Households with sofas, chairs and thin door sills want their floors vacuumed and wiped in one pass while nobody is at home. They need a round, battery-driven robot vacuum with a mop. It maps rooms by laser, returns to its dock, and is emptied and refilled by one person without tools. It will meet hair, fine dust, carpet edges and wet floors indoors.

The buyer makes components for home appliances. It has its own production lines and toolroom, and buys motors, sensors and cells. It can carry dedicated tooling if parts are shared where possible and the final line needs only simple hand work.

The robot must fit the buyer's existing dock. This has two contacts 86 mm apart, giving 20 V at 1.2 A, and a suction mouth centred 63 mm left of the centre line and 175 mm behind the contacts. The dock's suction empties the dust.

| Need | Target or limit |
|---|---|
| Volume | 50,000 a year |
| Pass between chair legs | body at most 390 mm across; soft parts that yield may reach further |
| Pass under furniture | at most 95 mm high |
| Carried upstairs by hand | at most 4.5 kg, dry |
| Dust | at least 400 ml |
| Water | at least 300 ml |
| Door sill | 15 mm |
| Travel speed | at least 0.25 m/s |
| Battery | 14.4 V nominal |
| Run time | 3 h at a mean draw of 25 W |
| Suction | 8 kPa |
| Push on furniture before it reacts | at most 6 N |
| Safety | IEC 60335-2-2 |
| Factory cost | at most €95, tooling included |

**Design reasoning**

### What the limits ask for

Three hours at 25 W is 75 Wh. Eight 18650 cells stand four in series and two in parallel. With 2.6 Ah cells they would give 14.4 V × 5.2 Ah = 74.9 Wh, and an aged pack would miss. I take 3.0 Ah cells of the same size, at a higher price: 14.4 V × 6.0 Ah = 86.4 Wh.

I expect 3.6 kg without bin and mop plate, and about 3.85 kg with them. With 360 g of water that is 4.2 kg. If the two wheels carry it all, each takes 4.2 × 9.81 / 2 = 20.6 N.

The sill sets the drive. A 70 mm wheel on a 15 mm edge has a lever of √(35² − 20²) = 28.7 mm, so it needs 20.6 × 0.0287 = 0.59 N·m.

### Where laser, dust and water go

| Choice | Option | Result |
|---|---|---|
| Laser | Turret on the lid | Its 17.6 mm head under a 95 mm limit leaves a 77 mm body. The bin loses about 100 ml and misses 400 ml. |
| | **Inside the nose, behind a dark band that passes infrared** | The body is 85 mm high. The laser sees about 210°, between a deck screw's boss on the left and the side brush's motor on the right. |
| Dust and water | One rear drawer | The crescent behind y = −113 has 115 cm² × 54 mm = 620 ml before walls. 700 ml is needed. |
| | **Bin in the middle, tank at the tail** | Each has its own room, and wet and dry stay apart. |
| Wheel drive | Brushless motor in each hub | 0.59 N·m without gears is 27 N at 22 mm radius. It also needs a three-phase driver per wheel, and loses on cost. |
| | **Brushed motor and gears in a swinging arm** | Cheap motor, and the reducer is also the suspension. |

The body is 350 mm across. The robot maps the blind sector behind it by turning.

### Wheels that drop

Each gearcase swings about its motor's sleeve, 59.8 mm from pivot to axle. Its 26° of swing lowers the wheel 26 mm, so the tyre still finds the floor when a sill lifts the belly.

A tension spring pulls 34.5 mm above the pivot. At an estimated 16.6 N it gives 16.6 × 34.5 / 59.8 = 9.6 N at the tyre. Without the mop plate the lighter wheel carries an estimated 12 N, so the arm rests on its upper stop and the ride height stays fixed. With the mop plate on and little water, the arm may leave the stop, and the spring then keeps the tyre loaded.

The four stages give 3 × 3 × 2.57 × 2.5 = 57.9:1.

- **Speed:** 82 rpm at the wheel is 0.30 m/s and asks 4,750 rpm of a 6,000 rpm motor.
- **Torque:** the motor gives about 12 V / 628 rad/s = 19 mN·m per ampere. At the driver's 1 A limit that is 1.1 N·m at the wheel before losses. I count on 0.8 N·m.
- **Teeth:** at 0.8 N·m the last mesh carries 0.8 / 0.012 = 67 N, about 87 MPa at the 12-tooth pinion's root. That is too much for acetal, so the second, third and axle gears are sintered steel. The first gear's pinion sees about 34 MPa at this peak, against about 65 MPa at yield, and stays acetal.

The axle runs in a bronze bush on each side of its gear. The side brush uses the same pinion, first gear and second gear, at 27:1.

### Roller, bin and air

The 40 mm plush roller floats with its frame on two pivots. Its motor lies above it, because both ends of the roller are close to the wheels. A belt and one gear pair give 7.7:1. At 1,030 rpm and 0.05 N·m the roller takes 5.4 W from a 7 W motor.

Air passes a soft boot, the bin, a pleated filter and an 8 kPa blower, then leaves through foam and the right grille. The bin's front floor slopes at 35° over the roller chamber. A sprung flap under the bin opens to the dock's suction.

### Water at the tail, steel at the nose

A full tank lies far behind the axle. I put a 50 × 25 × 30 mm steel block (294 g) at the front left, 111 mm ahead of the axle. By estimate the centre of mass is then 6 mm ahead of the axle with a full tank and no mop plate, a moment of about 25 kg·mm. The block alone supplies 0.294 × 111 = 33 kg·mm, more than that, so without it the tail would drop.

The mop plate floats 1.5 mm up and down. Two sponges press it down with 2 × 144 mm² × 0.02 MPa = 5.8 N, so the wheels keep most of the weight.

### Meeting sills and furniture

The bumper strip clears the floor by 21 mm. A 15 mm sill passes under it and meets the caster cup's 50° cone, which lifts the nose.

The bumper moves 3.5 mm on four pegs in windows whose V centres it. Each leaf-spring wing (33 × 5 × 0.4 mm) has 3EI/L³ = 0.42 N/mm. The pair adds 3 N over the full travel, on top of its preload.

### Materials and processes

At 50,000 a year, moulds pay for nearly every plastic piece. They ask for even walls and about 0.6° of draft.

| Pieces | Material | Process and what it asks |
|---|---|---|
| Chassis, deck, bumper | PC-ABS | Moulded; slides for side openings |
| Bottom cover, rear plate, brush frame, tank, mop plate | ABS | Moulded; tank halves welded at a step |
| Lid, front panel, bin, laser band | PC | Moulded; polished where light passes |
| Gearcases, wheel housings | PA6-GF30 | Moulded; stiff at the gear centres |
| Motor pinion; first gear | PA6; acetal | Moulded, pin gate |
| Second, third, axle gears | Sintered steel | Pressed; straight steps only |
| Hub and tyre | ABS, TPE | Tyre moulded over the hub |
| Wheel axle, caster stem | C10C | Cold-formed in steps |
| Wheel springs; bumper leaf | Spring steel; stainless 301 | Coiled; stamped |
| Charging pads | Brass, nickel plated | Stamped |
| Balance weight | S235 | Sawn bar, tapped |
| Air gaskets, mop cloth | Foam, felt | Die cut; flat outlines |

### Bought parts, leads and hoses

I buy the motors, blower, lidar, obstacle lasers, sensors, pump, battery pack, bearings, bushes, belt and filter. The main board lies across the front with plugs along its edges. Leads run back past the wheel housings. The battery and brush-head leads have loops, so both can be unplugged below the body. Silicone hoses of 2.5 mm bore join tank, pump and mop nozzle.

### Assembly and service

1. Build wheel modules, brush head, deck, bumper and tank aside.
2. Fit sensors, weight and charging pads to the chassis, then the wheel modules, housings and springs.
3. Add caster, side drive, air path, pump, lidar and board.
4. Slide in the tank, close the deck, and fit the bumper and its strip.
5. From below, plug in brush head and battery, then fit the covers and side brush.

The user lifts out the bin, draws out the tank, unclips the mop plate and roller guard, and pulls off the caster to clear hair. The battery sits behind the side brush's screw and the bottom cover's six.

### Check against the brief

| Target | Verdict |
|---|---|
| 50,000 a year | Moulded, pressed, stamped and die-cut pieces suit it; cavities, cycle times and line hours are still to be worked out |
| 390 mm across | Met: 350 mm |
| 95 mm high | Met: 85 mm over the key |
| 4.5 kg dry | About 3.85 kg estimated; to be weighed |
| 400 ml dust | About 450 ml estimated; to be tested |
| 300 ml water | About 360 ml estimated; to be tested |
| 15 mm sill | To be tested on a 15 mm sill. Torque suffices, but the edge stands at 55°, and friction alone would miss: it needs tan 55° = 1.43, where soft rubber gives about 1. So 20 straight lugs, 3 mm deep, cross the tyre and hook over the edge. Their flanks lean 30° and come to lie within 5° of level on the sill, which asks only tan 5° = 0.09. A rounded edge gives them less hold, and they may be louder on hard floors. The mop plate's square front edge, only 8 mm high, would catch on a narrow sill once the wheels are down beyond it. It needs a ramp, which isn't in the model yet. |
| 0.25 m/s | Met: 0.30 m/s |
| 14.4 V | Met: four cells in series |
| 3 h at 25 W | 14.4 × 6.0 / 25 = 3.5 h with a new pack, and still 3 h until it has lost 13% of its capacity; to be tested |
| 8 kPa | Blower's rating; leakage through the air path to be tested |
| 6 N push | 3 N plus preload, which is still to be set: with switches and friction it may take 3 N at most; to be tested |
| Dock | Places met: pads at ±43 mm, port centred 63 mm left and 175.5 mm behind them. Charging takes 16.6 V × 1.1 A = 18.3 W of the dock's 24 W. Emptying through the flaps is to be tested. |
| IEC 60335-2-2 | To be tested; the pack has a protection board, and a fuse follows it |
| €95 | Not costed. Brushed motors, shared gears and one gearcase cover for both sides serve it. |
| Hair, fine dust, carpet edges, wet floors | Not shown; each needs a trial. Nothing lifts the wet cloth off carpet, so the software must keep the robot off carpets marked on its map while the mop plate is on. |

I accept three weak spots: 294 g of dead steel, a laser that is blind to the rear, and about an hour of running at full suction.

The 6 mm of balance with a full tank stays open. A sill's edge bears 28.7 mm ahead of the axle, so the tail comes down as the wheels climb. More steel can't reasonably prevent that: it would take about 1.1 kg more at the block's place, and the robot would pass 4.5 kg dry. So the tail needs a skid, which isn't in the model yet, and the balance must be measured before release.

design.py (build123d, millimetres) builds the pieces and their assembly, and ends with product, the parts list, where each made piece names the folder of its shop programs. Its other words: bodies: what moves as one, the first standing still; joins: how the copies of a body hold; joints: a tree, each at 0 in the pose drawn; stops: copies that meet at the end of a range; couples: gears, screws, belts and cables; followers: pushed along until they touch; rolls: how it runs on the floor; springs: their two ends; cables: drawn only; order: each copy with the way it comes from, and how far; show: about six seconds of the product at work; along: threaded on before the wire is fixed; beside: lies by the product; bends: pressed aside as the other moves; yearly: how many are made in a year; spec: the ratings, loads, sizes and flows of such a product; drives: what moves each axis. Part 1 of 5:

FILE: design.py
"""Slim robot vacuum and mop with an enclosed lidar. X to its right, Y forward, Z up from the floor under its centre.
A bearing is an angle from straight ahead, positive to the right."""
import functools
import math

from build123d import *


# Moulding
WALL = 3.0  # chassis and deck
SHELL = 2.4  # bottom cover
SKIN = 2.0  # tank and small covers
CASE = 1.8  # housings inside
DRAFT = 0.6
PLAY = 0.3  # between mouldings that pass each other
TIGHT = 0.08  # seats of bushes and bearings, whose crush ribs are left out
KNURL_TIGHT = 0.02  # holes for knurled pins and shafts, which are drawn at the root of the knurl
SQUEEZE, FOAM_SQUEEZE = 0.2, 0.3  # of rubber and of foam
LEAD_IN = 0.4  # chamfer at the mouth of a seat

# Thread-forming screws: thread, length, pilot hole, clear hole, counterbore, boss
BIG, BIG_L, BIG_PILOT, BIG_CLEAR, BIG_BORE, BIG_BOSS = 2.9, 9.5, 2.3, 3.2, 6.4, 6.4
SMALL, SMALL_L, SMALL_PILOT, SMALL_CLEAR, SMALL_BORE, SMALL_BOSS = 2.2, 6.5, 1.7, 2.4, 4.7, 4.8


def polar(r, bearing):
    return r * math.sin(math.radians(bearing)), r * math.cos(math.radians(bearing))


def both(*points):
    """Each point on the right, then its twin on the left."""
    return [(side * x, y) for x, y in points for side in (1, -1)]


def lean(height, angle=DRAFT):
    return height * math.tan(math.radians(angle))


# Body
R = 175
BELLY, SKIRT, SEAM, DECK, RIM, TOP, HEIGHT = 12, 21, 78, 81, 83, 84.5, 85
FLOOR, FLOOR_TOP = 23, 26  # the chassis plate
GRILLE_T = 2.5
BODY_END = 97.8  # bearing at which the fixed side wall begins
DECK_FRONT_R, RIM_R = 152, 171
DECK_NOTCH = (152, -13)
BAND_Z = 73.2  # lower edge of the deck's skirt over the tank

# Bin well
WELL_X, WELL_FRONT, WELL_REAR, WELL_FLOOR, WELL_CORNER = 100, 5, -79, 22.5, 4
SLOPE, SLOPE_Z, SLOPE_END = 35, 59.5, -26.5
PORT_X, PORT_Y, PORT_L, PORT_W = 6, -15, 67, 13
BULGE_END, BULGE_ARC, BULGE_BLEND = -31, [(-8.8, 56), (-5.5, 69.5), (5.5, 79.5)], 4
NOTCH_X, NOTCH_Y, NOTCH_Z = (13.5, 9), 15, (72, 77.8)  # half width and floor at the well, and at its end
CATCH_X, CATCH_W, CATCH_Z = 17, 5, (72, 77)
PINHOLES, PINHOLE_D = both((12, 29)), 1.5
FINGER_X, FINGER_Y, FINGER_DEPTH = 15, (-168, -158), 1.2
FAN_PORT_X, FAN_PORT_Z = 21, (27, 36.5)
EMPTY_PORT = (-84, -42, -63, -34)

# Lid and front panel
LID_R, LID_EDGE, LID_T, LID_OPEN = 163, 41, 3, 84
LID_FIELD_R, LID_FIELD_Y, LID_FIELD = 143, 27, 0.4
LID_TABS, LID_CHANNEL, LID_POCKET = (59, 85, 20.7, LID_FIELD_Y + 1), (-37, -24, 20, 39.5), (-34, -14, 13, LID_FIELD_Y - 1)
HINGE_Y, HINGE_Z, HINGE_PIN, HINGE_PIN_L = 54, 74, 3, 17
ARM_X, ARM_R, ARM_HUB = (90.5, 99.5), (17, 24), 9
LUG_T, LUG_W, SLOT_Y = 3.4, 14, 25
WASHER_D, WASHER_T = ARM_HUB, 1.5
PANEL_EDGE, PANEL_BEVEL = 42.5, 2
STRIP_Y, STRIP_PITCH, STRIP_RIBS, GROOVE_W, GROOVE_DEPTH = (45.5, 57), 3.8, 29, 0.7, 0.4
KEY_Y, RING_R, RING_W, RING_T = 95, 37.5, 2.5, 1.3
KEY_D, KEY_TRAVEL, KEY_UNDER = 24, 0.25, DECK - 0.5
PANEL_SCREWS, PANEL_BOSS_Z = both((40, 52), (62, 128), (119, 80)), 75.5

# Bumper
BULKHEADS = [(29, 37.5, 56), (-51.5, -29, 56), (85, 97, SEAM), (-97, -85, SEAM)]  # walls behind it: from, to, top
BUMPER_R, BUMPER_IN, BUMPER_FOOT, BUMPER_KNEE, BUMPER_END, BUMPER_TRAVEL = 173.6, 170.1, 24, 29, -15, 3.5
CAP_IN, CAP_TOP, TRIM_IN, TRIM_END = 158, 80.6, 168, 73.5
BAND_LOW, BAND_LOW_END = 57, 66
FRONT_WINDOW = [(-106, 29), (106, 29), (86, 51.5), (-86, 51.5)]
FRONT_BEZEL = [(49, 30.6), (88, 30.6), (78, 49.4), (39, 49.4)]
FRONT_EYE = [(54, 32.8), (82, 32.8), (74.5, 47.2), (45.5, 47.2)]
SIDE_WINDOW_AT = 79
SIDE_WINDOW = [(x + polar(BUMPER_R, SIDE_WINDOW_AT - 90)[0], z) for x, z in ((-16.2, 31), (16.2, 31), (10.8, 68), (-10.8, 68))]  # drawn facing forward
BEZEL_W, BEZEL_SUNK, BEZEL_PROUD = 3, 0.7, 0.3
FRONT_PANE_T, SIDE_PANE_T, LEDGE = 2, 1.6, 2.5  # each pane lies on a ledge all round
STRIP_IN, STRIP_SCREW_R, STRIP_SEAT_Z = 167.3, 170.2, BUMPER_FOOT - 0.9
STRIP_BEARINGS = [side * a for a in (9, 31, 51, 69, 88) for side in (1, -1)]
GUIDES, GUIDE_PEG = both(polar(156, 24), polar(156, 83)), 4
FLOAT = [(0, 0), (-2, 1.2), (-0.5, BUMPER_TRAVEL), (0.5, BUMPER_TRAVEL), (2, 1.2)]  # where a peg can go in its window, whose V centres the bumper
LEAF_Y, LEAF_Z, LEAF_T, LEAF_W, LEAF_FLAT, LEAF_WING, LEAF_BEND = 161, 51.8, 0.4, 5, 10, 33, 6
LEAF_SCREWS, LEAF_FOOT_Z = both((4.5, 155)), 48
BUMP_SWITCH_AT, BUMP_SWITCH_R = 56, 161.8

# Side grilles
GRILLE_AT, GRILLE_LOW_END, GRILLE_HIGH_END = 112, 123, 128.5
GRILLE_ROWS, GRILLE_Z, GRILLE_ROW, GRILLE_PITCH, GRILLE_HOLE = 15, 29.3, 3.05, 8.2, (2.2, 6, 1.7)
GRILLE_EARS, GRILLE_EAR_R = (-11, 9), 166  # bearings from the grille's middle

# Underside
COVER_R, COVER_FLAT_R = 167, 125
COVER_SCREWS, COVER_BOSS_Z = both((64, 53), (71, 124.5), (155, -25)), 32.5
BAY_X, BAY_FRONT = 103, 40.5
TYRE_HOLE, ARM_HOLE = (105, 128, -41, 44), (123, 143, -22, 50)
LABEL = (-49, 49, 60, 101)
SIDE_BRUSH, DISH_R, DISH_FLAT, DISH_Z = (105, 105), 47, 14, 18.7
PADS, PAD_L, PAD_W, PAD_T, PAD_Z, PAD_FOOT_Z, PAD_SCREW = both((43, 127)), 20, 15, 0.3, 11, 18, 14.5
CASTER_Y, CASTER_HOLE = 137, 47
CLIFFS = [(159.5, 13, -1), (159.5, 71.6, 1), (163, 108.6, -1)]  # radius, bearing, side of the ear
CLIFF_L, CLIFF_W, CLIFF_Z, CLIFF_EAR_Z, CLIFF_EAR = 20, 7, 18, 31, 13.5
CLIFF_RIM, PAD_FRAME = 0.9, 3
PLATE_FRONT, PLATE_KNEE, PLATE_RISE = -24, -82, 2
PLATE_SCREWS = [(85, -90), (-85, -90), (11, -97)]
PLATE_SLOT, NOZZLE, NOZZLE_D, NOZZLE_BORE = (38, 62, -75.5, -70.5), (-44, -103), 3.4, 1.6
SPIGOT_Z = FLOOR_TOP + 8  # the hoses are pushed on here
FLAP_Y, FLAP_Z, FLAP_PIN, FLAP_PIN_L, FLAP_OPEN = -58, 16.2, 2, 50, 35
FLAP_X, FLAP_UNDER = (EMPTY_PORT[0] + EMPTY_PORT[1]) / 2, WELL_FLOOR - WALL - 1.45

# Water tank
TANK_FRONT, TANK_BELLY, TANK_KNEE, TANK_ROOF, TANK_RIM, TANK_FLAT_R, TANK_WING_X, TANK_BITE = -113, 16.2, 20.5, 70.7, 72.8, 157, 103, 40
TANK_SEAM, TANK_SEAM_R = [(23.5, 49), (28, 57), (98, 57), (112, 30)], (2, 2, 9, 9)  # half of the weld line: x, z, and the radius of each corner
WELD_LAP, WELD_STEP, TANK_FRONT_T = 1.3, 1, 2.3
TONGUE_X, TONGUE_Y, TONGUE_T = (53, 75), -92, 2.9
KEEL_T, KEEL_PLAY, KEEL_Z = 2, 0.15, FLOOR - 0.6
TANK_RIB, TANK_GRIP = (101.4, 104, -123, -107), (-25, 25, -172, -165)
SOCKETS, SOCKET_L, SOCKET_W, SOCKET_Z, SOCKET_WALL = both((117, -107)), 8, 9, 15.3, 1.8
SOCKET_LEDGE = SOCKET_Z + 2
VALVE_PLATE, VALVE_PLATE_L, VALVE_PLATE_W, VALVE_PLATE_T, VALVE_SCREW = (-70, -124), 30, 14, 1.8, 9.5
VALVE_GASKET_T, VALVE_SPACER, VALVE_SCREW_L, VALVE_SEAT = 2, 4.4, 9.5, 0.8
OUTLET_X, OUTLET_Z, OUTLET_D = -92, 21.3, 5
FILL, FILL_D = (75, -135), 14
LATCH_X, LATCH_BACK, LATCH_SHELF, LATCH_Z, LATCH_TRAVEL, LATCH_EAR = 21, -163, 52, 55.5, 3.5, 24
LATCH_HOOK_X, LATCH_CATCH, LATCH_RAMP, LATCH_NOSE = 10, 2.6, 36, LATCH_BACK + 2.7
KEEPER_PEGS = both((LATCH_X, LATCH_BACK + 3.2))
LATCH_SPRING_Y, LATCH_SPRING_Z, LATCH_SPRING_D, LATCH_SPRING_WIRE = -168, 44, 4.5, 0.45

# Gears, shared by the wheels and the side brush: teeth, module; the level of each in its case
PINION, FIRST, SECOND, THIRD = (14, 0.5), ((42, 0.5), (14, 0.5)), ((42, 0.5), (14, 0.6)), ((36, 0.6), (12, 0.8))
AXLE_GEAR, BRUSH_GEAR = (30, 0.8), (42, 0.6)
SHIFT, BACKLASH = 0.3, 0.1
PINION_Z, FIRST_Z, SECOND_Z, THIRD_Z, AXLE_GEAR_Z = (2, 6.5), (2.2, 4.7, 7.7), (5, 7.5, 10.8), (7.9, 10.6, 14.8), (10.9, 14.8)
GEAR_PIN, GEAR_PIN_L, GEAR_BORE, PIN_FLOOR = 2, 15, 2.15, 0.6  # each pin is pressed down to the floor of its hole
PIN_ROOF = PIN_FLOOR + GEAR_PIN_L + 0.3  # the end of its blind hole in a cover
MOTOR_D, MOTOR_L, MOTOR_SHAFT, MOTOR_SHAFT_L, MOTOR_BOSS, MOTOR_SCREW = 24.4, 30.8, 2, 5.5, 6.2, 8.5  # size 370 can
MOTOR_SCREW_L, MOTOR_THREAD, MOTOR_SEAT = 5, 3, 2.3  # M2.5: length, the most that may enter a can, the wall under the head


def centres(a, b):
    return (a[0] + b[0]) * a[1] / 2


# Wheel modules
WHEEL_D, WHEEL_X, HUB_R = 70, (108, 124), 28
TREAD_LUGS, TREAD_DEPTH, TREAD_TIP, TREAD_FLANK = 20, 3, 4.8, 30  # number, depth, width at the tip, lean of the flanks
GEARCASE_X, GEARCASE_R, GEARCASE_SEAM, GEARCASE_T, GEARCASE_WALL, DUST_DISC_R = 124.6, 15, 9.5, 16.7, 1.7, 25
PIVOT_Y, PIVOT_Z, WHEEL_DROP = 57, 37, 26
SLEEVE_R, SLEEVE_X = 14.5, 102
STUB_D, STUB_BORE, STUB_L, STUB_PLAY = 6, 3, 2.3, 0.15  # the arm's outer pivot
STAGES = [centres(PINION, FIRST[0]), centres(FIRST[1], SECOND[0]), centres(SECOND[1], THIRD[0]), centres(THIRD[1], AXLE_GEAR)]
SHAFTS = [sum(STAGES[:k]) for k in range(5)]  # along the arm, from the motor to the axle
PIN_SEATS = list(zip(SHAFTS[1:4], (0, PIN_FLOOR, GEARCASE_T - 0.2 - GEAR_PIN_L)))  # the first pin stands on the end of the motor's sleeve; the third bears in the cover's whole wall
ARM_L = SHAFTS[-1]
ARM_TILT = math.degrees(math.asin((PIVOT_Z - WHEEL_D / 2) / ARM_L))
GEARCASE_SCREWS = [(-11, 0), (35.5, 14), (35.5, -14)]
AXLE_D, AXLE_SEAT, AXLE_END, AXLE_Z = 5, 4, 3, (-14.6, 15.6)  # main journal, seat of the gear, end journal
BUSH_D, BUSH_Z, END_BUSH_D, END_BUSH_Z, END_BUSH_TIGHT = 9, (-5, 3), 6, (12.8, 15.8), 0.06
AXLE_STEPS = BUSH_Z[1] + 1.7, END_BUSH_Z[0] - 0.2  # the gear lies between these
HORN_L, HORN_W, HORN_BOX, HORN_EYE = 39, 8, 31, 2.5
TYRE_ROOM, ARM_ROOM, TYRE_ROOF, ARM_ROOF = (106.6, 125, -41, 38), (124.1, 141.9, -32, 74), 72.3, 62
ARM_STEP = (13, 54.5)  # ahead of the dust disc the roof lies lower: y, z
HOUSING_SCREWS, HOUSING_EAR_Z, HOUSING_PILOT, HOUSING_SLOT = [(110, -46.5), (137, -37.5), (128, 79.5)], 29.5, 5, 0.8
SPRING_X, SPRING_Z, SPRING_END, SPRING_D, SPRING_WIRE = 131, 71.5, -30, 7, 0.8

# Caster
BALL_D, BALL_W, TRAIL, CUP_R, CUP_LOW, CUP_TOP, STEM_D = 27, 19, 5, 22, 8, 35, 4
CUP_RIM, CUP_SLOPE = 19, 50  # the cup's cone begins inside the bottom cover and lifts the nose over a sill
BALL_PIN, BALL_PIN_L, STEM_L, STEM_HEAD, STEM_Z, STEM_SEAT_Z = 3, 24, 17, 6, 29.4, 43
STEM_BUSH_D = 8  # the stem turns in this bush, and the cup bears on its end
STEM_RING, STEM_CORD, STEM_GROOVE = 3.2, 0.6, (STEM_SEAT_Z + 0.2, STEM_SEAT_Z + 1.2)  # O-ring 3.2 x 0.6

# Brush head
ROLLER_Y, ROLLER_D, ROLLER_X, CORE_D, CORE_WALL = 13, 40, (-75, 86), 30, 3
ROLLER_Z = ROLLER_D / 2
CHAMBER_R, CHAMBER_X, CHAMBER_REAR, FLANGE = 21.3, (-81, 92.8), -16.5, 1.6
HEAD_PIVOT_Y, HEAD_ARM_X, HEAD_STUB, HEAD_DROP, HEAD_LIFT = 51, 45, 5, 1.5, 7
GUARD_Z, GUARD_Y, GUARD_END, GUARD_MOUTH, GUARD_HOOK_X, GUARD_HOOK_W, SKID_R = 9, (-22, 39.8), 100, (-13, 33), 42, 9, 17.4
GUARD_NOTCH_X, GUARD_BARB = (49, 61), 0.6
GUARD_KNEE, GUARD_RAMP = 33.4, 30  # from here the front bar rises into the bottom cover, so that a sill slides under it
BEARING_CAP_D, BEARING_CAP_X, SQUARE = 14, (88.3, 97.8), 5
DRIVE_BEARING, DRIVE_BOSS_D, DRIVE_BOSS_Z = (10, 15, 4), 19, -3  # ball bearing 6700
BIG_MOTOR_D, BIG_MOTOR_L, BIG_MOTOR_SHAFT, BIG_MOTOR_SHAFT_L, BIG_MOTOR_BOSS, BIG_MOTOR_SCREW = 27.7, 37.8, 2.3, 12, 10, 8  # size 385 can
MOTOR_SOCKET = 9.5  # how far the socket on its tail stands out
DRIVE_MOTOR, DRIVE_SEAM, DRIVE_T, DRIVE_R = (2, 38), 8, 15.8, 15.7  # behind and above the roller
BELT_PITCH, BELT_TEETH, BELT_Z, BELT_SPAN, BELT_SET, PULLEYS = 2, 50, (8.4, 12.4), 23.97, 0.25, (14, 36)  # GT2
DRIVE_SCREWS, DRIVE_MOUNTS = [(11.5, 22), (2, 47.6), (-18.5, -1)], [(-24, 8.5), (30.3, 4)]

# Side brush drive
SIDE_Z = 38.6  # the motor's face
SIDE_SECOND = (SIDE_BRUSH[0] - centres(SECOND[1], BRUSH_GEAR), SIDE_BRUSH[1])
SIDE_FIRST = (SIDE_SECOND[0], SIDE_SECOND[1] - STAGES[1])
SIDE_MOTOR = (SIDE_FIRST[0] + STAGES[0], SIDE_FIRST[1])
SIDE_SCREWS, SIDE_SHAFT = [(90, 122.5), (120.5, 88.5)], 7
BRUSH_HUB_R, BRUSH_HUB_Z, BRUSH_SEAT_Z, TUFT_Z, TUFT_D, TUFT_REACH, TUFT_BEARING = 13, (7, 18), 13, 14.7, 3.6, 82, -6
TUFT_BEND, TUFT_SLEEVE, TUFT_SLOPE, TUFT_T = BRUSH_HUB_R + 6, 35, 25, 2.4
TUFT_LANDS = TUFT_BEND + lean(TUFT_Z - TUFT_T / 2, 90 - TUFT_SLOPE)  # from here on the floor bends it flat

# Inside
DECK_SCREWS, DECK_BOSS_Z = both((116, -54), (78.5, 50), (47, 111.5)) + [(-47, -89.5)], 66
BATTERY, BATTERY_Z = (-73.5, 61.5, 61.7, 99.3), (15.5, 53)
BATTERY_ROOF, BATTERY_PADS, BATTERY_SOCKET = BATTERY_Z[1], both((45, 80.5)), (BATTERY[0] - 3.5, 84, 46)
THIN_FOAM = 1.5  # pads and gaskets in gaps of about 1
WEIGHT, WEIGHT_AT, WEIGHT_R = (50, 25, 30), -42, 145  # steel that balances a full tank: length, width, height
WEIGHT_SCREW, WEIGHT_SCREW_L, WEIGHT_THREAD, WEIGHT_DRILLED = 15, 8, 7, 9  # M3
BOARD, BOARD_Z, BOARD_T, BOARD_TONGUE = (-72, 72, 34, 103), 60, 1.6, (20, 24)
BOARD_SCREWS = both((24, 52), (33, 83))
SERIES = {"GH": (1.25, 4.25), "PH": (2, 6), "XH": (2.5, 7)}  # JST sockets, top entry: pitch, height
PLUGS = {  # x, y, series, pins, direction of the row
    "roller": (-34, 39, "XH", 2, "x"), "side brush": (66, 95, "PH", 2, "y"), "lidar": (13, 97, "GH", 4, "x"), "hall": (66, 60.5, "GH", 6, "y"),
    **{f"{name} {plug}": (side * x, *rest) for name, side in (("right", 1), ("left", -1))
       for plug, (x, *rest) in {"wheel": (66, 43, "PH", 6, "y"), "side": (66, 80, "GH", 12, "y"), "front": (37.5, 97, "GH", 9, "x"), "pad": (24, 97, "PH", 2, "x")}.items()},
}
POWER_PLUGS, POWER_PITCH, POWER_Z = {"battery": (96.3, 3), "blower": (61, 4)}, 3.96, 3.5  # JST VH sockets, 10 A a pin, side entry at the left edge: y, pins
MODULE, MODULE_T, MODULE_H = (-20, 20, 54, 84), 1.2, 14
LIDAR_Y, LIDAR_W, LIDAR_Z, LIDAR_SCREWS = 128, 38, (47, 59, 77), both((27, 120))
LASER_AT, LASER_R, LASER_Z, LASER_EAR = 21.5, 161, (33, 47.5), (8, 143)
WALL_SENSOR_R, WALL_SENSOR_Z, WALL_SENSOR_EAR = 159, (36, 62), 12
FAN_Y, FAN_R, FAN_Z, FAN_MOTOR_D, FAN_INLET, FAN_NOZZLE = -116, 32, (41.4, 61.4, 74), 30, 26, (44, -106, -86)
MOUNT_D, MOUNT_T = (34, 48), 3
MOUNT_GAP = MOUNT_T * (1 - FOAM_SQUEEZE)
HOOD_R, HOOD_FRONT, HOOD_TOP, HOOD_SCREWS = 25, -83.6, FAN_Z[0] - MOUNT_GAP, both((29, -92))
DUCT = [(38, -109.3), (130, -109.3), (167, -39), (152, -39), (126, -68), (111, -83.5), (38, -83.5)]
DUCT_Z, DUCT_SCREWS = 36, [(62, -97), (124, -85)]
FOAM_L, FOAM_T = 66, 6
PUMP, PUMP_Z, PUMP_SCREWS = (-116, -93), 33, [(-130, -93), (-116, -78)]
ELBOW_Y, ELBOW_D, ELBOW_KEY, ELBOW_KEY_T = -105, 3.6, 6, 1.2
SPEAKER, SPEAKER_D, SPEAKER_Z = (-136, -66.5), 28, 32
HALLS, HALL_L, HALL_W, HALL_T, HALL_EAR = {"bin": (95, -88), "mop": (46, -102)}, 10, 7, 4, 8

# Dust bin and mop plate
BIN_GAP, FILTER_X, FILTER_Y, FILTER_FOAM_T = 1, (-35, 75), (-71, -61), 6
BIN_SEAL_T, GASKET_W, BIN_INLET_L, FLAP_T, REED_T = 3, 3.3, 60, 0.5, 0.1
BIN_BARB, BIN_TONGUE_T, BIN_RECESS = 1.2, (1.4, 1.1), (-23, 23, -0.5)  # the tongue's thickness at its root and its top
BIN_HOOK_X, BIN_HOOK_Y, BIN_HOOK_Z, BIN_HOOK_W, BIN_HOOK_T, BIN_HOOK_BARB = 95, -46, 66, 12, 1.4, 0.7
BIN_WELLS, BIN_WELL_L, BIN_WELL_W, BIN_WELL_DEPTH = both((22, -36)), 26, 20, 14
MAGNET_D, MAGNET_T, BIN_MAGNET, MOP_MAGNET = 10, 3, (87, -69), (46, -94.7)
MOP_R, MOP_FRONT, CLOTH_T, MOP_FLOAT, MOP_RESTS = 170, -88, 5, 1.5, both((45, -143))
MOP_BLADE, MOP_BARB, MOP_RAMP, MOP_PLAY = 1.5, 0.5, 30, 0.15
CUSHIONS, CUSHION_W, CUSHION_T = both((40, -121)), 12, 10


# Sketches and features

SIDE = Plane.YZ  # sketch in y and z, extrude along x
FRONT = Plane((0, 0, 0), x_dir=(-1, 0, 0), z_dir=(0, 1, 0))  # sketch in -x and z, extrude along y
FAR = 200


def rect(x0, x1, y0, y1, r=0):
    with BuildSketch() as sketch:
        with Locations(((x0 + x1) / 2, (y0 + y1) / 2)):
            RectangleRounded(abs(x1 - x0), abs(y1 - y0), r) if r else Rectangle(abs(x1 - x0), abs(y1 - y0))
    return sketch.sketch


def centred(length, width, at=(0, 0), r=0):
    return rect(at[0] - length / 2, at[0] + length / 2, at[1] - width / 2, at[1] + width / 2, r)


def gathered(sketches):
    """Outlines that don't touch, as one sketch."""
    return Sketch([face for sketch in sketches for face in sketch.faces()])


def grown(box, by):
    return box[0] - by, box[1] + by, box[2] - by, box[3] + by


def discs(points, d, bore=0):
    with BuildSketch() as sketch:
        with Locations(*points):
            Circle(d / 2)
            if bore:
                Circle(bore / 2, mode=Mode.SUBTRACT)
    return sketch.sketch


def disc(d, at=(0, 0), bore=0):
    return discs([at], d, bore)


def stadium(at, length, width):
    with BuildSketch() as sketch:
        with Locations(at):
            SlotOverall(length, width)
    return sketch.sketch


def outline(points, r=0, grow=0):
    """A polygon, its sides moved out by grow and its corners rounded."""
    if sum(a[0] * b[1] - a[1] * b[0] for a, b in zip(points, [*points[1:], points[0]])) < 0:
        points = points[::-1]
    with BuildSketch() as sketch:
        Polygon(*points, align=None)
        if grow:
            offset(amount=grow, kind=Kind.INTERSECTION)
        if r:
            fillet(sketch.vertices(), r)
    return sketch.sketch


def curved(*steps):
    """A closed outline: a point is reached by a line, a pair of points by an arc through the first."""
    here, edges = steps[0], []
    for step in [*steps[1:], steps[0]]:
        if isinstance(step[0], tuple):
            edges.append(Edge.make_three_point_arc(here, *step))
            here = step[1]
        elif math.dist(here, step) > 1e-6:
            edges.append(Edge.make_line(here, step))
            here = step
    face = Face(Wire(edges))
    return Sketch([face if face.normal_at().Z > 0 else -face])


def sector(r0, r1, a0, a1):
    middle = (a0 + a1) / 2
    return curved(polar(r1, a0), (polar(r1, middle), polar(r1, a1)), polar(r0, a1), (polar(r0, middle), polar(r0, a0)))


def wrapped(circles):
    """The outline that a cord takes round circles (x, y, r), listed clockwise."""
    normals = []
    for (x0, y0, r0), (x1, y1, r1) in zip(circles, [*circles[1:], circles[0]]):
        normals.append(math.degrees(math.atan2(x1 - x0, y1 - y0) - math.acos((r0 - r1) / math.hypot(x1 - x0, y1 - y0))))
    steps = []
    for k, (x, y, r) in enumerate(circles):
        start, turn = normals[k - 1], (normals[k] - normals[k - 1]) % 360
        a, b, c = [(x + u, y + v) for u, v in (polar(r, start + turn * f) for f in (0, 0.5, 1))]
        steps += [a, (b, c)]
    return curved(*steps)


def mirrored(sketch):
    """A sketch on the right with its twin on the left."""
    return sketch + sketch.mirror(Plane.YZ)


def toward(bearing):
    """Turns what lies straight ahead to a bearing."""
    return Rot(0, 0, -bearing)


def prisms(sketch, z0, z1, draft=DRAFT, plane=Plane.XY):
    """The sketch at z0, extruded to z1 and narrowing by its draft."""
    solids, way = [], math.copysign(1, z1 - z0)
    for face in sketch.faces():
        solid = Solid.extrude(Pos(0, 0, z0) * face, (0, 0, z1 - z0))
        if draft:
            sides = [f for f in solid.faces() if abs(f.normal_at().Z) < 0.5]
            solid = solid.draft(sides, Plane((0, 0, z0), z_dir=(0, 0, way)), draft)
        solids.append(plane.location * solid)
    return solids


def prism(sketch, z0, z1, draft=DRAFT, plane=Plane.XY):
    return prisms(sketch, z0, z1, draft, plane)[0]


def pad(sketch, z0, z1, draft=DRAFT, plane=Plane.XY):
    add(prisms(sketch, z0, z1, draft, plane))


def pocket(sketch, z0, z1, draft=DRAFT, plane=Plane.XY):
    add(prisms(sketch, z0, z1, draft, plane), mode=Mode.SUBTRACT)


def keep(sketch, z0, z1, draft=DRAFT, plane=Plane.XY):
    add(prism(sketch, z0, z1, draft, plane), mode=Mode.INTERSECT)


def holes(points, d, z0, z1, plane=Plane.XY):
    pocket(discs(points, d), z0, z1, 0, plane)


def drill(*sets):
    """Sets of holes (points, diameter, z0, z1) as one feature."""
    add([solid for points, d, z0, z1 in sets for solid in prisms(discs(points, d), z0, z1, 0)], mode=Mode.SUBTRACT)


def lead_ins(*sets):
    """Chamfers at the mouths of holes (points, diameter, z of the mouth, the way in)."""
    add([solid for points, d, z, way in sets for solid in prisms(discs(points, d + 2 * LEAD_IN), z, z + way * (LEAD_IN + 0.1), 45)], mode=Mode.SUBTRACT)


def pads(*sets):
    """Several pads (sketch, z0, z1, draft) as one feature."""
    add([solid for one in sets for solid in prisms(*one)])


def pockets(*sets):
    add([solid for one in sets for solid in prisms(*one)], mode=Mode.SUBTRACT)


def turned(profile, at=(0, 0), a0=0, a1=360):
    """A profile in r and z, revolved about an upright axis from one bearing to another."""
    face = (outline(profile) if isinstance(profile, list) else profile).faces()[0]
    return Pos(*at) * toward(a1) * Solid.revolve(SIDE.location * face, a1 - a0, Axis.Z)


def screw_bosses(*sets, big=False):
    """Sets of bosses (points, z0, z1), cored from their free end at z1."""
    boss, pilot, length = (BIG_BOSS, BIG_PILOT, BIG_L) if big else (SMALL_BOSS, SMALL_PILOT, SMALL_L)
    add([solid for points, z0, z1 in sets for solid in prisms(discs(points, boss + 2 * lean(abs(z1 - z0))), z0, z1)])
    drill(*[(points, pilot, z1, z1 - math.copysign(min(abs(z1 - z0) + 1.9, length + 1), z1 - z0)) for points, z0, z1 in sets])


def screw_towers(points, z0, z1, seat, mouth, big=True):
    """Hollow towers from z0 to z1; a screw goes in at mouth and bears on a floor that is seat thick."""
    bore, way = (BIG_BORE if big else SMALL_BORE) + 2 * lean(abs(z1 - mouth) - seat), math.copysign(1, z1 - z0)
    pad(discs(points, bore + 3), z0, z1)
    pocket(discs(points, bore), mouth, z1 - way * seat)
    holes(points, BIG_CLEAR if big else SMALL_CLEAR, mouth, z1)


@functools.cache
def gear(teeth, module, shift=0):
    """Involute spur gear of 20 degrees with a tooth along x."""
    pitch, angle = teeth * module / 2, math.radians(20)
    base, tip, root = pitch * math.cos(angle), pitch + module * (1 + shift), pitch - module * (1.25 - shift)
    involute = lambda a: math.tan(a) - a
    half = lambda r: (math.pi / 2 + 2 * shift * math.tan(angle) - BACKLASH) / teeth + involute(angle) - involute(math.acos(min(base / r, 1)))
    foot, steps = max(base, root), []
    for k in range(teeth):
        at = lambda r, side: (r * math.cos(2 * math.pi * k / teeth + side * half(r)), r * math.sin(2 * math.pi * k / teeth + side * half(r)))
        middle = (foot + tip) / 2
        steps += [at(root, -1), at(foot, -1), (at(middle, -1), at(tip, -1)), at(tip, 1), (at(middle, 1), at(foot, 1)), at(root, 1)]
    return curved(*steps)


def meshed(turn, teeth, line, other):
    """The angle at which a gear of other teeth meshes with one that stands at turn, along the line between them."""
    return line + 180 + 180 / other - (turn - line) * teeth / other


# Deck, lid and front panel

def slope_z(y):
    return SLOPE_Z + lean(y - WELL_FRONT, SLOPE)


@functools.cache
def bin_well(grow=0):
    """The room of the dust bin, grown all round."""
    drop = grow / math.cos(math.radians(SLOPE))
    edge = SLOPE_END + grow
    with BuildPart() as bulge:
        low, middle, high = [(y + grow * math.cos(a), z - grow * math.sin(a)) for (y, z), a in zip(BULGE_ARC, (0.05, 0.45, 1.05))]
        pad(curved((low[0] - 1, 35), low, (middle, high), (20, high[1]), (20, 35)), -2 * WELL_X, 0, 0, SIDE)
        keep(rect(-FAR, BULGE_END - grow + 1, -50, 50), 35, TOP, 2)
        end = bulge.faces().sort_by(Axis.X)[-1]
        fillet([e for e in end.edges() if e.center().Y < WELL_FRONT and e.center().Z > 40], max(BULGE_BLEND - grow, 1))
    with BuildPart() as well:
        pad(rect(*grown((-WELL_X, WELL_X, WELL_REAR, WELL_FRONT), grow), max(WELL_CORNER + grow, 1.5)), DECK, WELL_FLOOR - grow)
        pocket(outline([(edge - lean(25), 14), (edge, slope_z(edge) - drop), (15, slope_z(15) - drop), (15, 14)]), -FAR, FAR, 0, SIDE)
        add(bulge.part, mode=Mode.SUBTRACT)
    return well.part


def finger_notch(grow=0):
    """A thumb presses the bin's catch from here."""
    start, end = WELL_FRONT + (1 if grow else -1), NOTCH_Y + grow
    along = lambda pair, y: pair[0] + (pair[1] - pair[0]) * (y - WELL_FRONT) / (NOTCH_Y - WELL_FRONT)
    ramp = outline([(start, along(NOTCH_Z, start) - 1.2 * grow), (end + 1, along(NOTCH_Z, end + 1) - 1.2 * grow), (end + 1, DECK), (start, DECK)])
    (x0, y0), (x1, y1) = [(along(NOTCH_X, y) + grow, y) for y in (start, end)]
    return prism(ramp, -FAR, FAR, 0, SIDE) & prism(outline([(-x0, y0), (x0, y0), (x1, y1), (-x1, y1)]), DECK, 60, 2)


def flap_opening(inset):
    x0, x1, y0, y1 = EMPTY_PORT
    return rect(x0 + inset, x1 - inset, FLAP_Y + inset / 2, y1 - inset, 2)


def make_deck():
    rim_end = polar(R, BODY_END)
    skirt_end = polar(R, GRILLE_HIGH_END)[1] - PLAY - lean(SEAM - BELLY)
    with BuildPart() as deck:
        add(turned([(0, SEAM), (R - GRILLE_T, SEAM), (R - GRILLE_T + 0.1, BAND_Z), (R - 0.1, BAND_Z), (R, SEAM), (R - 0.8, RIM - 0.5), (R - 1.4, RIM), (RIM_R + 0.6, RIM), (RIM_R, DECK), (0, DECK)]))
        pocket(rect(-FAR, FAR, skirt_end, FAR), BELLY, SEAM)
        beyond = (2 * rim_end[0] - DECK_NOTCH[0], 2 * rim_end[1] - DECK_NOTCH[1])
        pocket(outline([*both(DECK_NOTCH), (-beyond[0], beyond[1]), (-FAR, FAR), (FAR, FAR), beyond]) - disc(2 * DECK_FRONT_R + 1), RIM, SEAM)
        add(bin_well(WALL))
        add(finger_notch(SKIN))
        add(bin_well(), mode=Mode.SUBTRACT)
        add(finger_notch(), mode=Mode.SUBTRACT)
        pocket(stadium((PORT_X, PORT_Y), PORT_L, PORT_W), SLOPE_Z, FLOOR_TOP)  # suction port
        pocket(flap_opening(2), BELLY, FLOOR_TOP, 0)
        pocket(rect(-FAN_PORT_X, FAN_PORT_X, *FAN_PORT_Z, 2), WELL_REAR - 5, WELL_REAR + 5, 0, FRONT)
        pocket(mirrored(rect(CATCH_X - CATCH_W / 2, CATCH_X + CATCH_W / 2, *CATCH_Z)), WELL_FRONT - 1, WELL_FRONT + 4, 0, FRONT)
        pocket(rect(-FINGER_X, FINGER_X, *FINGER_Y), DECK, DECK - FINGER_DEPTH, 55)
        holes(PINHOLES, PINHOLE_D, SEAM, DECK)
        pocket(mirrored(rect(ARM_X[0] - 1, ARM_X[1] + 1, SLOT_Y, HINGE_Y) + rect(hinge_lugs()[0][0] - 0.5, hinge_lugs()[1][1] + 0.5, PANEL_EDGE + 1, HINGE_Y + LUG_W / 2 + 0.5)), SEAM, DECK, 0)
        holes([(0, KEY_Y)], KEY_D + 5, SEAM, DECK)
        screw_towers(PANEL_SCREWS, SEAM, PANEL_BOSS_Z - SKIN, SKIN, DECK)
        screw_bosses((DECK_SCREWS, SEAM, DECK_BOSS_Z), big=True)
        pad(rect(-LATCH_X, LATCH_X, LATCH_BACK - 4.6, LATCH_BACK - 2.6), SEAM, BAND_Z)  # the tank's latch hooks behind this rib
        pad(Pos(0, FAN_Y) * sector(MOUNT_D[0] / 2 + 2.5, MOUNT_D[0] / 2 + 4.5, -55, 235), SEAM, FAN_Z[1] + MOUNT_GAP)  # holds the blower down
        pad(rect(DUCT[0][0], DUCT[0][0] + SKIN, FAN_NOZZLE[1], FAN_NOZZLE[2]), SEAM, FAN_Z[1] + PLAY)  # shuts the duct over the nozzle
        pad(mirrored(sector(R - GRILLE_T - 2, R - GRILLE_T - PLAY, BODY_END + 1, BODY_END + 4.5)), SEAM, BAND_Z + 2)  # backs the grilles
        pad(gathered(mirrored(rect(x - 0.8, x + 0.8, -math.sqrt((R - 6) ** 2 - x * x), TANK_FRONT - 2)) for x in (48, 72, 96)), SEAM, BAND_Z + 1)  # ribs over the tank
    return deck.part


def lid_arm_outline():
    """The curved arm with the lid shut: an arc about the hinge, and a spoke to the hub."""
    spoke = 90 + LID_OPEN  # its direction from straight up, toward the rear
    width = ARM_R[1] - ARM_R[0]
    end = spoke + math.degrees(math.asin(width / 2 / ARM_R[1]))
    arm = sector(*ARM_R, -end, -45) + Rot(0, 0, spoke) * rect(-width / 2, width / 2, 0, ARM_R[0] + 1) + disc(ARM_HUB)
    return (Pos(HINGE_Y, HINGE_Z) * arm) & rect(0, FAR, 0, TOP - 1)


def make_lid():
    under = TOP - LID_T
    with BuildPart() as arm:
        pad(lid_arm_outline(), ARM_X[0] - 1, ARM_X[1], DRAFT, SIDE)
        keep(rect(ARM_X[0], FAR, 0, FAR), TOP, FLOOR)
        pocket(Pos(HINGE_Y, HINGE_Z) * sector(ARM_R[0] + 2, ARM_R[1] - 2, -88 - LID_OPEN, -74), ARM_X[1], ARM_X[0] + 2.5, DRAFT, SIDE)  # cored out
        pocket(Pos(HINGE_Y, HINGE_Z) * Rot(0, 0, 90 + LID_OPEN) * rect(-1, 1, ARM_HUB / 2 + 1, ARM_R[0]), ARM_X[1], ARM_X[0] + 2.5, DRAFT, SIDE)
        holes([(HINGE_Y, HINGE_Z)], HINGE_PIN + 0.15, 0, FAR, SIDE)
    with BuildPart() as lid:
        pad(disc(2 * LID_R) & rect(-FAR, FAR, -FAR, LID_EDGE), under, TOP)
        fillet(lid.edges().group_by(Axis.Z)[-1], 1)
        field = (disc(2 * LID_FIELD_R) & rect(-FAR, FAR, -FAR, LID_FIELD_Y)) - mirrored(rect(*LID_TABS)) + rect(*LID_CHANNEL)
        pocket(field, under, under + LID_FIELD, 0)
        pocket(rect(*LID_POCKET), under, under + 2 * LID_FIELD, 0)
        add([arm.part, arm.part.mirror(Plane.YZ)])
    return lid.part


HUB_FACES = ARM_X[0] + lean(TOP - HINGE_Z), ARM_X[1]


def hinge_lugs():
    """From and to, along x, of the two lugs at an arm; a friction washer is squeezed against each."""
    gap = WASHER_T * (1 - SQUEEZE) - lean(DECK - HINGE_Z)
    return [(HUB_FACES[0] - gap - LUG_T, HUB_FACES[0] - gap), (HUB_FACES[1] + gap, HUB_FACES[1] + gap + LUG_T)]


def hinge_pin_end():
    return hinge_lugs()[1][1] - HINGE_PIN_L


def make_friction_washer():
    with BuildPart() as washer:
        pad(disc(WASHER_D, bore=HINGE_PIN), 0, WASHER_T, 0)
    return washer.part


def make_front_panel():
    with BuildPart() as panel:
        pad(disc(2 * LID_R) & rect(-FAR, FAR, PANEL_EDGE, FAR), DECK, TOP)
        pocket(outline([(PANEL_EDGE - 1, DECK + 0.9 - 1.3), (PANEL_EDGE + PANEL_BEVEL + 1, TOP + 1.3), (PANEL_EDGE - 1, TOP + 1.3)]), -FAR, FAR, 0, SIDE)
        strip = rect(-FAR, FAR, *STRIP_Y) & disc(2 * LID_R - 5)
        ripples = [disc(d + GROOVE_W, (0, KEY_Y), d - GROOVE_W) & strip for d in (2 * (RING_R + k * STRIP_PITCH) for k in range(1, STRIP_RIBS + 1))]
        pocket(gathered(ripples), TOP, TOP - GROOVE_DEPTH, 0)
        pocket(disc(2 * RING_R + 0.1, (0, KEY_Y), 2 * (RING_R - RING_W) - 0.1), TOP, HEIGHT - RING_T, 0)
        pocket(disc(KEY_D + 0.6, (0, KEY_Y)), TOP, DECK, 1)
        screw_bosses((PANEL_SCREWS, DECK, PANEL_BOSS_Z))
        for x0, x1 in hinge_lugs():
            pad(mirrored(rect(x0, x1, HINGE_Y - LUG_W / 2, HINGE_Y + LUG_W / 2, 1.2)), DECK, HINGE_Z - WASHER_D / 2 - 0.5)
        pad(mirrored(rect(*ARM_X, PANEL_EDGE + 2, PANEL_EDGE + 4.2)), DECK, HINGE_Z + (ARM_R[1] - ARM_R[0]) / 2)  # stops the open lid
        for side in (1, -1):  # the pins bottom in the inner lugs
            holes([(HINGE_Y, HINGE_Z)], HINGE_PIN - KNURL_TIGHT, side * hinge_pin_end(), side * FAR, SIDE)
    return panel.part


def make_key_ring():
    with BuildPart() as ring:
        add(turned([(RING_R - RING_W, 0), (RING_R, 0), (RING_R, RING_T - 0.4), (RING_R - 0.6, RING_T), (RING_R - RING_W + 0.6, RING_T), (RING_R - RING_W, RING_T - 0.4)]))
    return ring.part


TACT_H = 5  # tactile switch 6 x 6 x 5


def make_key():
    with BuildPart() as key:
        pad(disc(KEY_D), KEY_UNDER, HEIGHT, 1)
        fillet(key.edges().group_by(Axis.Z)[-1], 0.5)
        pad(disc(KEY_D + 3), KEY_UNDER, KEY_UNDER - 1.2, 0)
        pocket(disc(KEY_D - 3), KEY_UNDER - 1.2, HEIGHT - 1.6, 1)
        pad(rect(-2.5, 2.5, -0.6, 0.6) + rect(-0.6, 0.6, -2.5, 2.5), HEIGHT - 1.6, BOARD_Z + BOARD_T + TACT_H, 0.55)
    return key.part


# Bumper

def bumper_face(grow=0):
    """All that lies inside the bumper's outer face."""
    r = BUMPER_R + grow
    return turned([(0, BUMPER_KNEE - 9), (r + lean(9), BUMPER_KNEE - 9), (r - lean(61), BUMPER_KNEE + 61), (0, BUMPER_KNEE + 61)])


def window(points, r, grow=0):
    """A window's opening, drawn out forward through the bumper."""
    grow += lean(FAR - R)
    return prism(outline([(-x, z) for x, z in points], r + grow, grow), FAR, 125, DRAFT, FRONT)


def band_notch(grow=0):
    """The notch in the bumper's top through which the lidar looks."""
    low, high = polar(BUMPER_R, BAND_LOW_END)[1], polar(BUMPER_R, TRIM_END)[1]
    edge = curved((FAR, BAND_LOW), (low + 2, BAND_LOW), ((low + 0.2, BAND_LOW + 0.4), (low - 1.4, BAND_LOW + 1.4)), (high, CAP_TOP - 2), (high - 0.1, CAP_TOP), (FAR, CAP_TOP))
    return prism(Pos(-grow, 0) * edge, -FAR, FAR, 0, SIDE)


def band_seat(play=0):
    """All that lies behind the lidar band's foot."""
    return prism(disc(2 * (BUMPER_R - lean(SEAM - BUMPER_KNEE) - SKIN + lean(CAP_TOP - BAND_LOW) - play)), BAND_LOW, BAND_LOW + SKIN)


def make_bumper():
    high = SEAM - BUMPER_FOOT
    with BuildPart() as bumper:
        add(turned([(BUMPER_IN, BUMPER_FOOT), (R, BUMPER_FOOT), (R - lean(1), BUMPER_FOOT + 1), (BUMPER_R, BUMPER_KNEE), (BUMPER_R - lean(SEAM - BUMPER_KNEE), SEAM), (BUMPER_IN + lean(high), SEAM)], a0=-100, a1=100))
        keep(rect(-FAR, FAR, BUMPER_END, FAR), BUMPER_FOOT, TOP)
        screws = [polar(STRIP_SCREW_R, a) for a in STRIP_BEARINGS]
        pad(discs(screws, SMALL_BOSS), BUMPER_FOOT, STRIP_SEAT_Z + SMALL_L + 1.8)
        holes(screws, SMALL_PILOT, BUMPER_FOOT, STRIP_SEAT_Z + SMALL_L + 0.6)
        add(band_notch() - band_seat(0.05), mode=Mode.SUBTRACT)
        add([window(FRONT_WINDOW, 2) - bumper_face(-FRONT_PANE_T), toward(90) * window(SIDE_WINDOW, 5) - bumper_face(-SIDE_PANE_T)], mode=Mode.SUBTRACT)
        add([window(FRONT_WINDOW, 4, -LEDGE), toward(90) * window(SIDE_WINDOW, 6, -BEZEL_W - LEDGE / 2)], mode=Mode.SUBTRACT)
    return bumper.part


def make_bumper_cap():
    edge = BUMPER_R - lean(SEAM - BUMPER_KNEE)
    with BuildPart() as cap:
        add(turned([(CAP_IN, SEAM), (edge, SEAM), (edge - 0.3, TOP - 1.5), (edge - 1.3, TOP - 0.5), (TRIM_IN + 2, TOP - 0.5), (TRIM_IN + 1.5, CAP_TOP), (CAP_IN, CAP_TOP)], a0=-100, a1=100))
        end = BUMPER_END + lean(SEAM - BUMPER_FOOT)
        keep(mirrored(outline([(0, -8), (CAP_IN - 2, -8), (TRIM_IN + 2, end), (FAR, end), (FAR, FAR), (0, FAR)])), SEAM, TOP)
        front = rect(-FAR, FAR, polar(BUMPER_R, TRIM_END)[1] - 0.2, FAR)
        pocket(front, TOP, CAP_TOP)  # the trim lies here
        pocket(front - disc(2 * (edge - SKIN - 0.15)), SEAM, CAP_TOP, 0)  # the band passes here
        inside = BUMPER_IN + lean(SEAM - BUMPER_FOOT) - 0.1
        pad(mirrored(sector(inside - 1.6, inside, TRIM_END + 2, 93)), SEAM, SEAM - 1.5)  # tongues that locate it on the bumper
    return cap.part


def make_bumper_trim():
    edge = BUMPER_R - lean(SEAM - BUMPER_KNEE) + 0.2
    with BuildPart() as trim:
        add(turned([(TRIM_IN, CAP_TOP), (edge, CAP_TOP), (edge - 0.1, RIM), (edge - 1.8, TOP), (TRIM_IN + 1.2, TOP), (TRIM_IN + 0.1, RIM - 1)], a0=-90, a1=90))
        keep(rect(-FAR, FAR, polar(BUMPER_R, TRIM_END)[1], FAR), CAP_TOP, TOP)
    return trim.part


def make_lidar_band():
    edge = BUMPER_R - lean(SEAM - BUMPER_KNEE)
    slant = lean(CAP_TOP - BAND_LOW)
    with BuildPart() as band:
        add(turned([(edge - SKIN + slant, BAND_LOW), (edge - slant, BAND_LOW), (edge, CAP_TOP), (edge - SKIN, CAP_TOP)], a0=-90, a1=90))
        add(band_notch(-0.05), mode=Mode.INTERSECT)
    return band.part


def bezel(points, eye, depth, outer=BEZEL_PROUD, grow=0):
    """A frame round the opening eye, from outer over the bumper's face to depth under it."""
    with BuildPart() as frame:
        add(window(points, 5, grow))
        add(eye, mode=Mode.SUBTRACT)
        add(bumper_face(outer), mode=Mode.INTERSECT)
        add(bumper_face(-depth), mode=Mode.SUBTRACT)
    return frame.part


def pane(points, r, grow, thickness):
    with BuildPart() as glass:
        add(window(points, r, grow))
        add(bumper_face(), mode=Mode.INTERSECT)
        add(bumper_face(-thickness), mode=Mode.SUBTRACT)
    return glass.part


def make_front_pane():
    seat = bezel(FRONT_BEZEL, window(FRONT_EYE, 4, -0.05), BEZEL_SUNK, 1, 0.05)
    with BuildPart() as front:
        add(pane(FRONT_WINDOW, 2, -0.05, FRONT_PANE_T))
        add([seat, seat.mirror(Plane.YZ)], mode=Mode.SUBTRACT)
    return front.part


@functools.cache
def make_right_bezel():
    return bezel(FRONT_BEZEL, window(FRONT_EYE, 4), BEZEL_SUNK)


def make_left_bezel():
    return mirror(make_right_bezel(), Plane.YZ)


def make_side_bezel():
    return bezel(SIDE_WINDOW, window(SIDE_WINDOW, 5, 0.07 - BEZEL_W), SIDE_PANE_T, grow=-0.07)


def make_side_pane():
    return pane(SIDE_WINDOW, 5, -BEZEL_W, SIDE_PANE_T)

def guide_place(at):
    return Pos(*at) * toward(math.degrees(math.atan2(*at)))


def make_bumper_strip():
    screws = [polar(STRIP_SCREW_R, a) for a in STRIP_BEARINGS]
    with BuildPart() as strip:
        add(turned([(STRIP_IN, SKIRT + 0.6), (STRIP_IN + 1, SKIRT), (R - 0.8, SKIRT), (R, SKIRT + 1), (R, BUMPER_FOOT), (STRIP_IN, BUMPER_FOOT)], a0=-100, a1=100))
        keep(rect(-FAR, FAR, BUMPER_END, FAR), SKIRT, BUMPER_FOOT, 0)
        for at in GUIDES:  # tabs that float between the chassis and the bottom cover
            pad(guide_place(at) * rect(-9, 9, -8, STRIP_IN + 3 - math.hypot(*at), 2), SKIRT, FLOOR - PLAY, 0)
            pocket(Pos(*at) * wrapped([(x, y, GUIDE_PEG / 2 + 0.02) for x, y in FLOAT]), SKIRT, FLOOR, 0)
        holes(screws, SMALL_BORE, SKIRT, STRIP_SEAT_Z)
        holes(screws, SMALL_CLEAR, SKIRT, BUMPER_FOOT)
    return strip.part


def make_bumper_spring():
    radius, top = 6 * LEAF_T, LEAF_Z + LEAF_W
    with BuildPart() as leaf:
        with BuildSketch(Plane.XY.offset(LEAF_Z)):
            with BuildLine():
                tip = LEAF_FLAT + LEAF_WING * math.cos(math.radians(LEAF_BEND)), LEAF_Y + LEAF_WING * math.sin(math.radians(LEAF_BEND))
                FilletPolyline((-tip[0], tip[1]), (-LEAF_FLAT, LEAF_Y), (LEAF_FLAT, LEAF_Y), tip, radius=radius + LEAF_T)
                offset(amount=LEAF_T, side=Side.LEFT)
            make_face()
        extrude(amount=LEAF_W)
        knee = Pos(LEAF_Y - radius, LEAF_FOOT_Z + LEAF_T + radius)
        foot = knee * sector(radius, radius + LEAF_T, 90, 180) + rect(LEAF_SCREWS[0][1] - 3, LEAF_Y - radius, LEAF_FOOT_Z, LEAF_FOOT_Z + LEAF_T)
        pad(foot + rect(LEAF_Y, LEAF_Y + LEAF_T, LEAF_FOOT_Z + LEAF_T + radius, top), 2 - LEAF_FLAT, LEAF_FLAT - 2, 0, SIDE)
        holes(LEAF_SCREWS, SMALL_CLEAR, LEAF_FOOT_Z, LEAF_Z)
    return leaf.part


# Side grilles, drawn facing forward

def grille_x(bearing):
    return polar(R, bearing - GRILLE_AT)[0]


@functools.cache
def make_right_grille():
    front, low, high = grille_x(BODY_END), grille_x(GRILLE_LOW_END), grille_x(GRILLE_HIGH_END)
    shortest, longest, tall = GRILLE_HOLE
    slots = []
    for row in range(GRILLE_ROWS):
        z = GRILLE_Z + row * GRILLE_ROW
        first, last = front + 6, low + (high - low) * (z - SKIRT) / (BAND_Z - SKIRT) - 7
        for k in range(12):
            x = first + (k + row % 2 / 2) * GRILLE_PITCH
            length = min(longest, shortest + 0.22 * min(x - first, last - x))
            if x <= last:
                slots.append(centred(length, tall, (-x, z)))
    ears = [polar(GRILLE_EAR_R, a) for a in GRILLE_EARS]
    with BuildPart() as grille:
        pad(disc(2 * R, bore=2 * (R - GRILLE_T)), BELLY, TOP, 0)
        keep(outline([(-front, SKIRT - 0.5), (-low, SKIRT - 0.5), (-high + 1, BAND_Z - 2), (-high, BAND_Z), (-high, SEAM - 0.1), (-front, SEAM - 0.1)]), 150, FAR, 0, FRONT)
        pocket(gathered(slots), 150, FAR, 0, FRONT)
        for x, y in ears:
            pad(rect(-x - 3.5, -x + 3.5, FLOOR_TOP, FLOOR_TOP + SKIN), math.sqrt((R - 1.5) ** 2 - x * x), y - 3.5, DRAFT, FRONT)
        holes(ears, SMALL_CLEAR, FLOOR, FLOOR_TOP + SKIN)
    return grille.part


def make_left_grille():
    return mirror(make_right_grille(), Plane.YZ)


# Underside

def cliff_places():
    """Each cliff sensor's place: its long side along the rim, its ear along x."""
    return [Pos(*polar(r, side * a)) * toward(side * a + (0 if ear * side > 0 else 180)) for r, a, ear in CLIFFS for side in (1, -1)]


@functools.cache
def belly(rise=0):
    """All that lies over the bottom cover's outer face, raised by rise."""
    radius = ((R - COVER_FLAT_R) ** 2 + (SKIRT - BELLY) ** 2) / (2 * (SKIRT - BELLY))
    on_arc = lambda r: (r, BELLY + rise + radius - math.sqrt(radius ** 2 - (r - COVER_FLAT_R) ** 2))
    with BuildPart() as body:
        add(turned(curved((0, BELLY + rise), on_arc(COVER_FLAT_R), (on_arc(150), on_arc(R)), (R, 40), (0, 40))))
        dish = curved((0, DISH_Z + rise), (DISH_FLAT, DISH_Z + rise), ((32, DISH_Z - 2.2 + rise), (DISH_R + 2, BELLY - 1 + rise)), (DISH_R + 2, 0), (0, 0))
        add(turned(dish, SIDE_BRUSH), mode=Mode.SUBTRACT)
        for x, y in PADS:  # a level plinth round each charging pad
            pad(centred(PAD_L + 12 - 2 * rise, PAD_W + 12 - 2 * rise, (x, y), 4 - rise), 17 + rise, PAD_Z + 0.5 + rise, 15)
        for r, bearing, ear in [] if rise else CLIFFS:  # a rim round each cliff sensor
            tangent = Pos(0, r, on_arc(r)[1]) * Rot(math.degrees(math.asin((r - COVER_FLAT_R) / radius)), 0, 0)
            rim = prism(centred(CLIFF_L + 8.4, CLIFF_W + 8.4, r=7), 0.7, -CLIFF_RIM, 55)
            add([toward(side * bearing) * tangent * rim for side in (1, -1)])
    return body.part


def cover_outline():
    plan = disc(2 * COVER_R) + sector(150, R - GRILLE_T - 0.2, BODY_END, 360 - BODY_END)
    plan &= rect(-FAR, FAR, polar(R, GRILLE_LOW_END)[1] + 1, FAR)
    return plan - rect(-BAY_X, BAY_X, -FAR, BAY_FRONT) - mirrored(rect(*TYRE_HOLE) + rect(*ARM_HOLE) + rect(0, TYRE_HOLE[1], TYRE_HOLE[2], BAY_FRONT))


def make_bottom_cover():
    inside = BELLY + SHELL
    with BuildPart() as cover:
        add(belly())
        add(belly(SHELL), mode=Mode.SUBTRACT)
        keep(cover_outline(), 0, 30, 0)
        pocket(rect(*LABEL, 2), BELLY, BELLY + 0.3, 0)
        holes([(0, CASTER_Y)], CASTER_HOLE, 0, FLOOR)
        holes([SIDE_BRUSH], SIDE_SHAFT + 3, 0, FLOOR)
        pocket(gathered(centred(PAD_L + 0.8, PAD_W + 0.8, at) for at in PADS), 0, FLOOR, 0)
        frame = lambda at, out: centred(PAD_L + 2 * out, PAD_W + 2 * out, at, out / 2)
        pocket(gathered(frame(at, PAD_FRAME) - frame(at, PAD_FRAME - 0.8) for at in PADS), PAD_Z, PAD_Z + 0.9, 0)
        pocket(gathered(place * centred(CLIFF_L + 0.8, CLIFF_W + 0.8, r=3) for place in cliff_places()), 0, FLOOR, 0)
        towers = prisms(discs(COVER_SCREWS, BIG_BORE + 3.4), BELLY, FLOOR)
        add([tower & belly(1) for tower in towers])
        pocket(discs(COVER_SCREWS, BIG_BORE + 0.2), BELLY, FLOOR - SKIN)
        holes(COVER_SCREWS, BIG_CLEAR, BELLY, FLOOR)
        skids = gathered(guide_place(at) * centred(1.4, 10, (x, 0)) for at in GUIDES for x in (-6, 6))  # the bumper's tabs slide on these
        add([skid & belly(1) for skid in prisms(skids, SKIRT - 0.1, BELLY, -DRAFT)])
        for x0, x1 in head_bearings():  # close the brush head's bearings
            pad(mirrored(rect(x0, x1, HEAD_PIVOT_Y - 2.2, HEAD_PIVOT_Y + 2.2)), inside, ROLLER_Z - HEAD_STUB / 2 - 0.1)
        rest = BAY_FRONT + 1
        pad(mirrored(rect(HEAD_ARM_X - 3, HEAD_ARM_X + 3, rest, rest + 2)), inside, ROLLER_Z - lean(HEAD_PIVOT_Y - rest, HEAD_DROP))  # the head's arms drop onto these
    return cover.part


def make_battery_pad():
    with BuildPart() as cushion:
        pad(centred(20, 18, r=2), 0, THIN_FOAM, 0)
    return cushion.part


def plate_z(y):
    return BELLY + PLATE_RISE * max(PLATE_KNEE - y, 0) / (PLATE_KNEE - TANK_FRONT)


def plate_section(low, high):
    ys = FAR, PLATE_KNEE, TANK_FRONT - 40
    return outline([(y, plate_z(y) + low) for y in ys] + [(y, plate_z(y) + high) for y in ys[::-1]])


def make_rear_plate():
    half, rear, inside = BAY_X - PLAY, TANK_FRONT + 0.5, BELLY + SKIN
    x0, x1, y0, y1 = EMPTY_PORT
    with BuildPart() as plate:
        pad(plate_section(0, SKIN), -FAR, FAR, 0, SIDE)
        keep(outline([(half, FAR), (half, PLATE_KNEE), (half - 12, rear), (12 - half, rear), (-half, PLATE_KNEE), (-half, FAR)], 8), 0, FLOOR, 0)
        keep(rect(-half, half, -FAR, PLATE_FRONT, 3), 0, FLOOR, 0)
        pad(rect(x0 - 3, x1 + 3, y0 - 4, y1 + 2, 3), inside, WELL_FLOOR - WALL)  # collar of the emptying port
        pocket(rect(x0 - 0.2, x1 + 0.2, y0 - 2, y1 + 0.2, 1), WELL_FLOOR - WALL, inside)
        pocket(rect(*EMPTY_PORT, 1), BELLY, inside, 0)
        holes([(FLAP_Y, FLAP_Z)], FLAP_PIN - KNURL_TIGHT, x0 - 4, x1 + 4, SIDE)
        pocket(rect(*PLATE_SLOT, 2.4), BELLY, inside, 0)
        screw_towers(PLATE_SCREWS, inside, FLOOR, SKIN, BELLY, big=False)
        holes([NOZZLE], NOZZLE_D + 0.4, BELLY, FLOOR)  # the chassis's nozzle drips through this
        for x in (TONGUE_X[0] + 3, TONGUE_X[1] - 3):  # the tank's tongues slide on these
            pad(mirrored(rect(x - 0.7, x + 0.7, rear + 6, TONGUE_Y + 2)), inside + 0.3, TANK_BELLY - 0.1, 0)
        for y in (FLAP_Y - 8, FLAP_Y + 8, PLATE_FRONT - 10):  # ribs under the well
            pad(rect(x1 + 8, half - 8, y - 0.7, y + 0.7), inside, WELL_FLOOR - WALL - 0.1)
    return plate.part


def make_port_flap():
    x0, x1, y0, y1 = EMPTY_PORT
    top = WELL_FLOOR - WALL
    with BuildPart() as flap:
        pad(rect(x0 + 0.3, x1 - 0.3, FLAP_Y - 0.5, y1 - 0.8, 0.8), top - 0.05, FLAP_UNDER, 0)
        for x in (x0 + 1.2, FLAP_X - 8.2, FLAP_X + 5.2, x1 - 4.2):
            pad(rect(x, x + 3, FLAP_Y - 2, FLAP_Y + 2), FLAP_UNDER, FLAP_Z - 2)
        holes([(FLAP_Y, FLAP_Z)], FLAP_PIN + 0.2, -FAR, FAR, SIDE)
    return flap.part
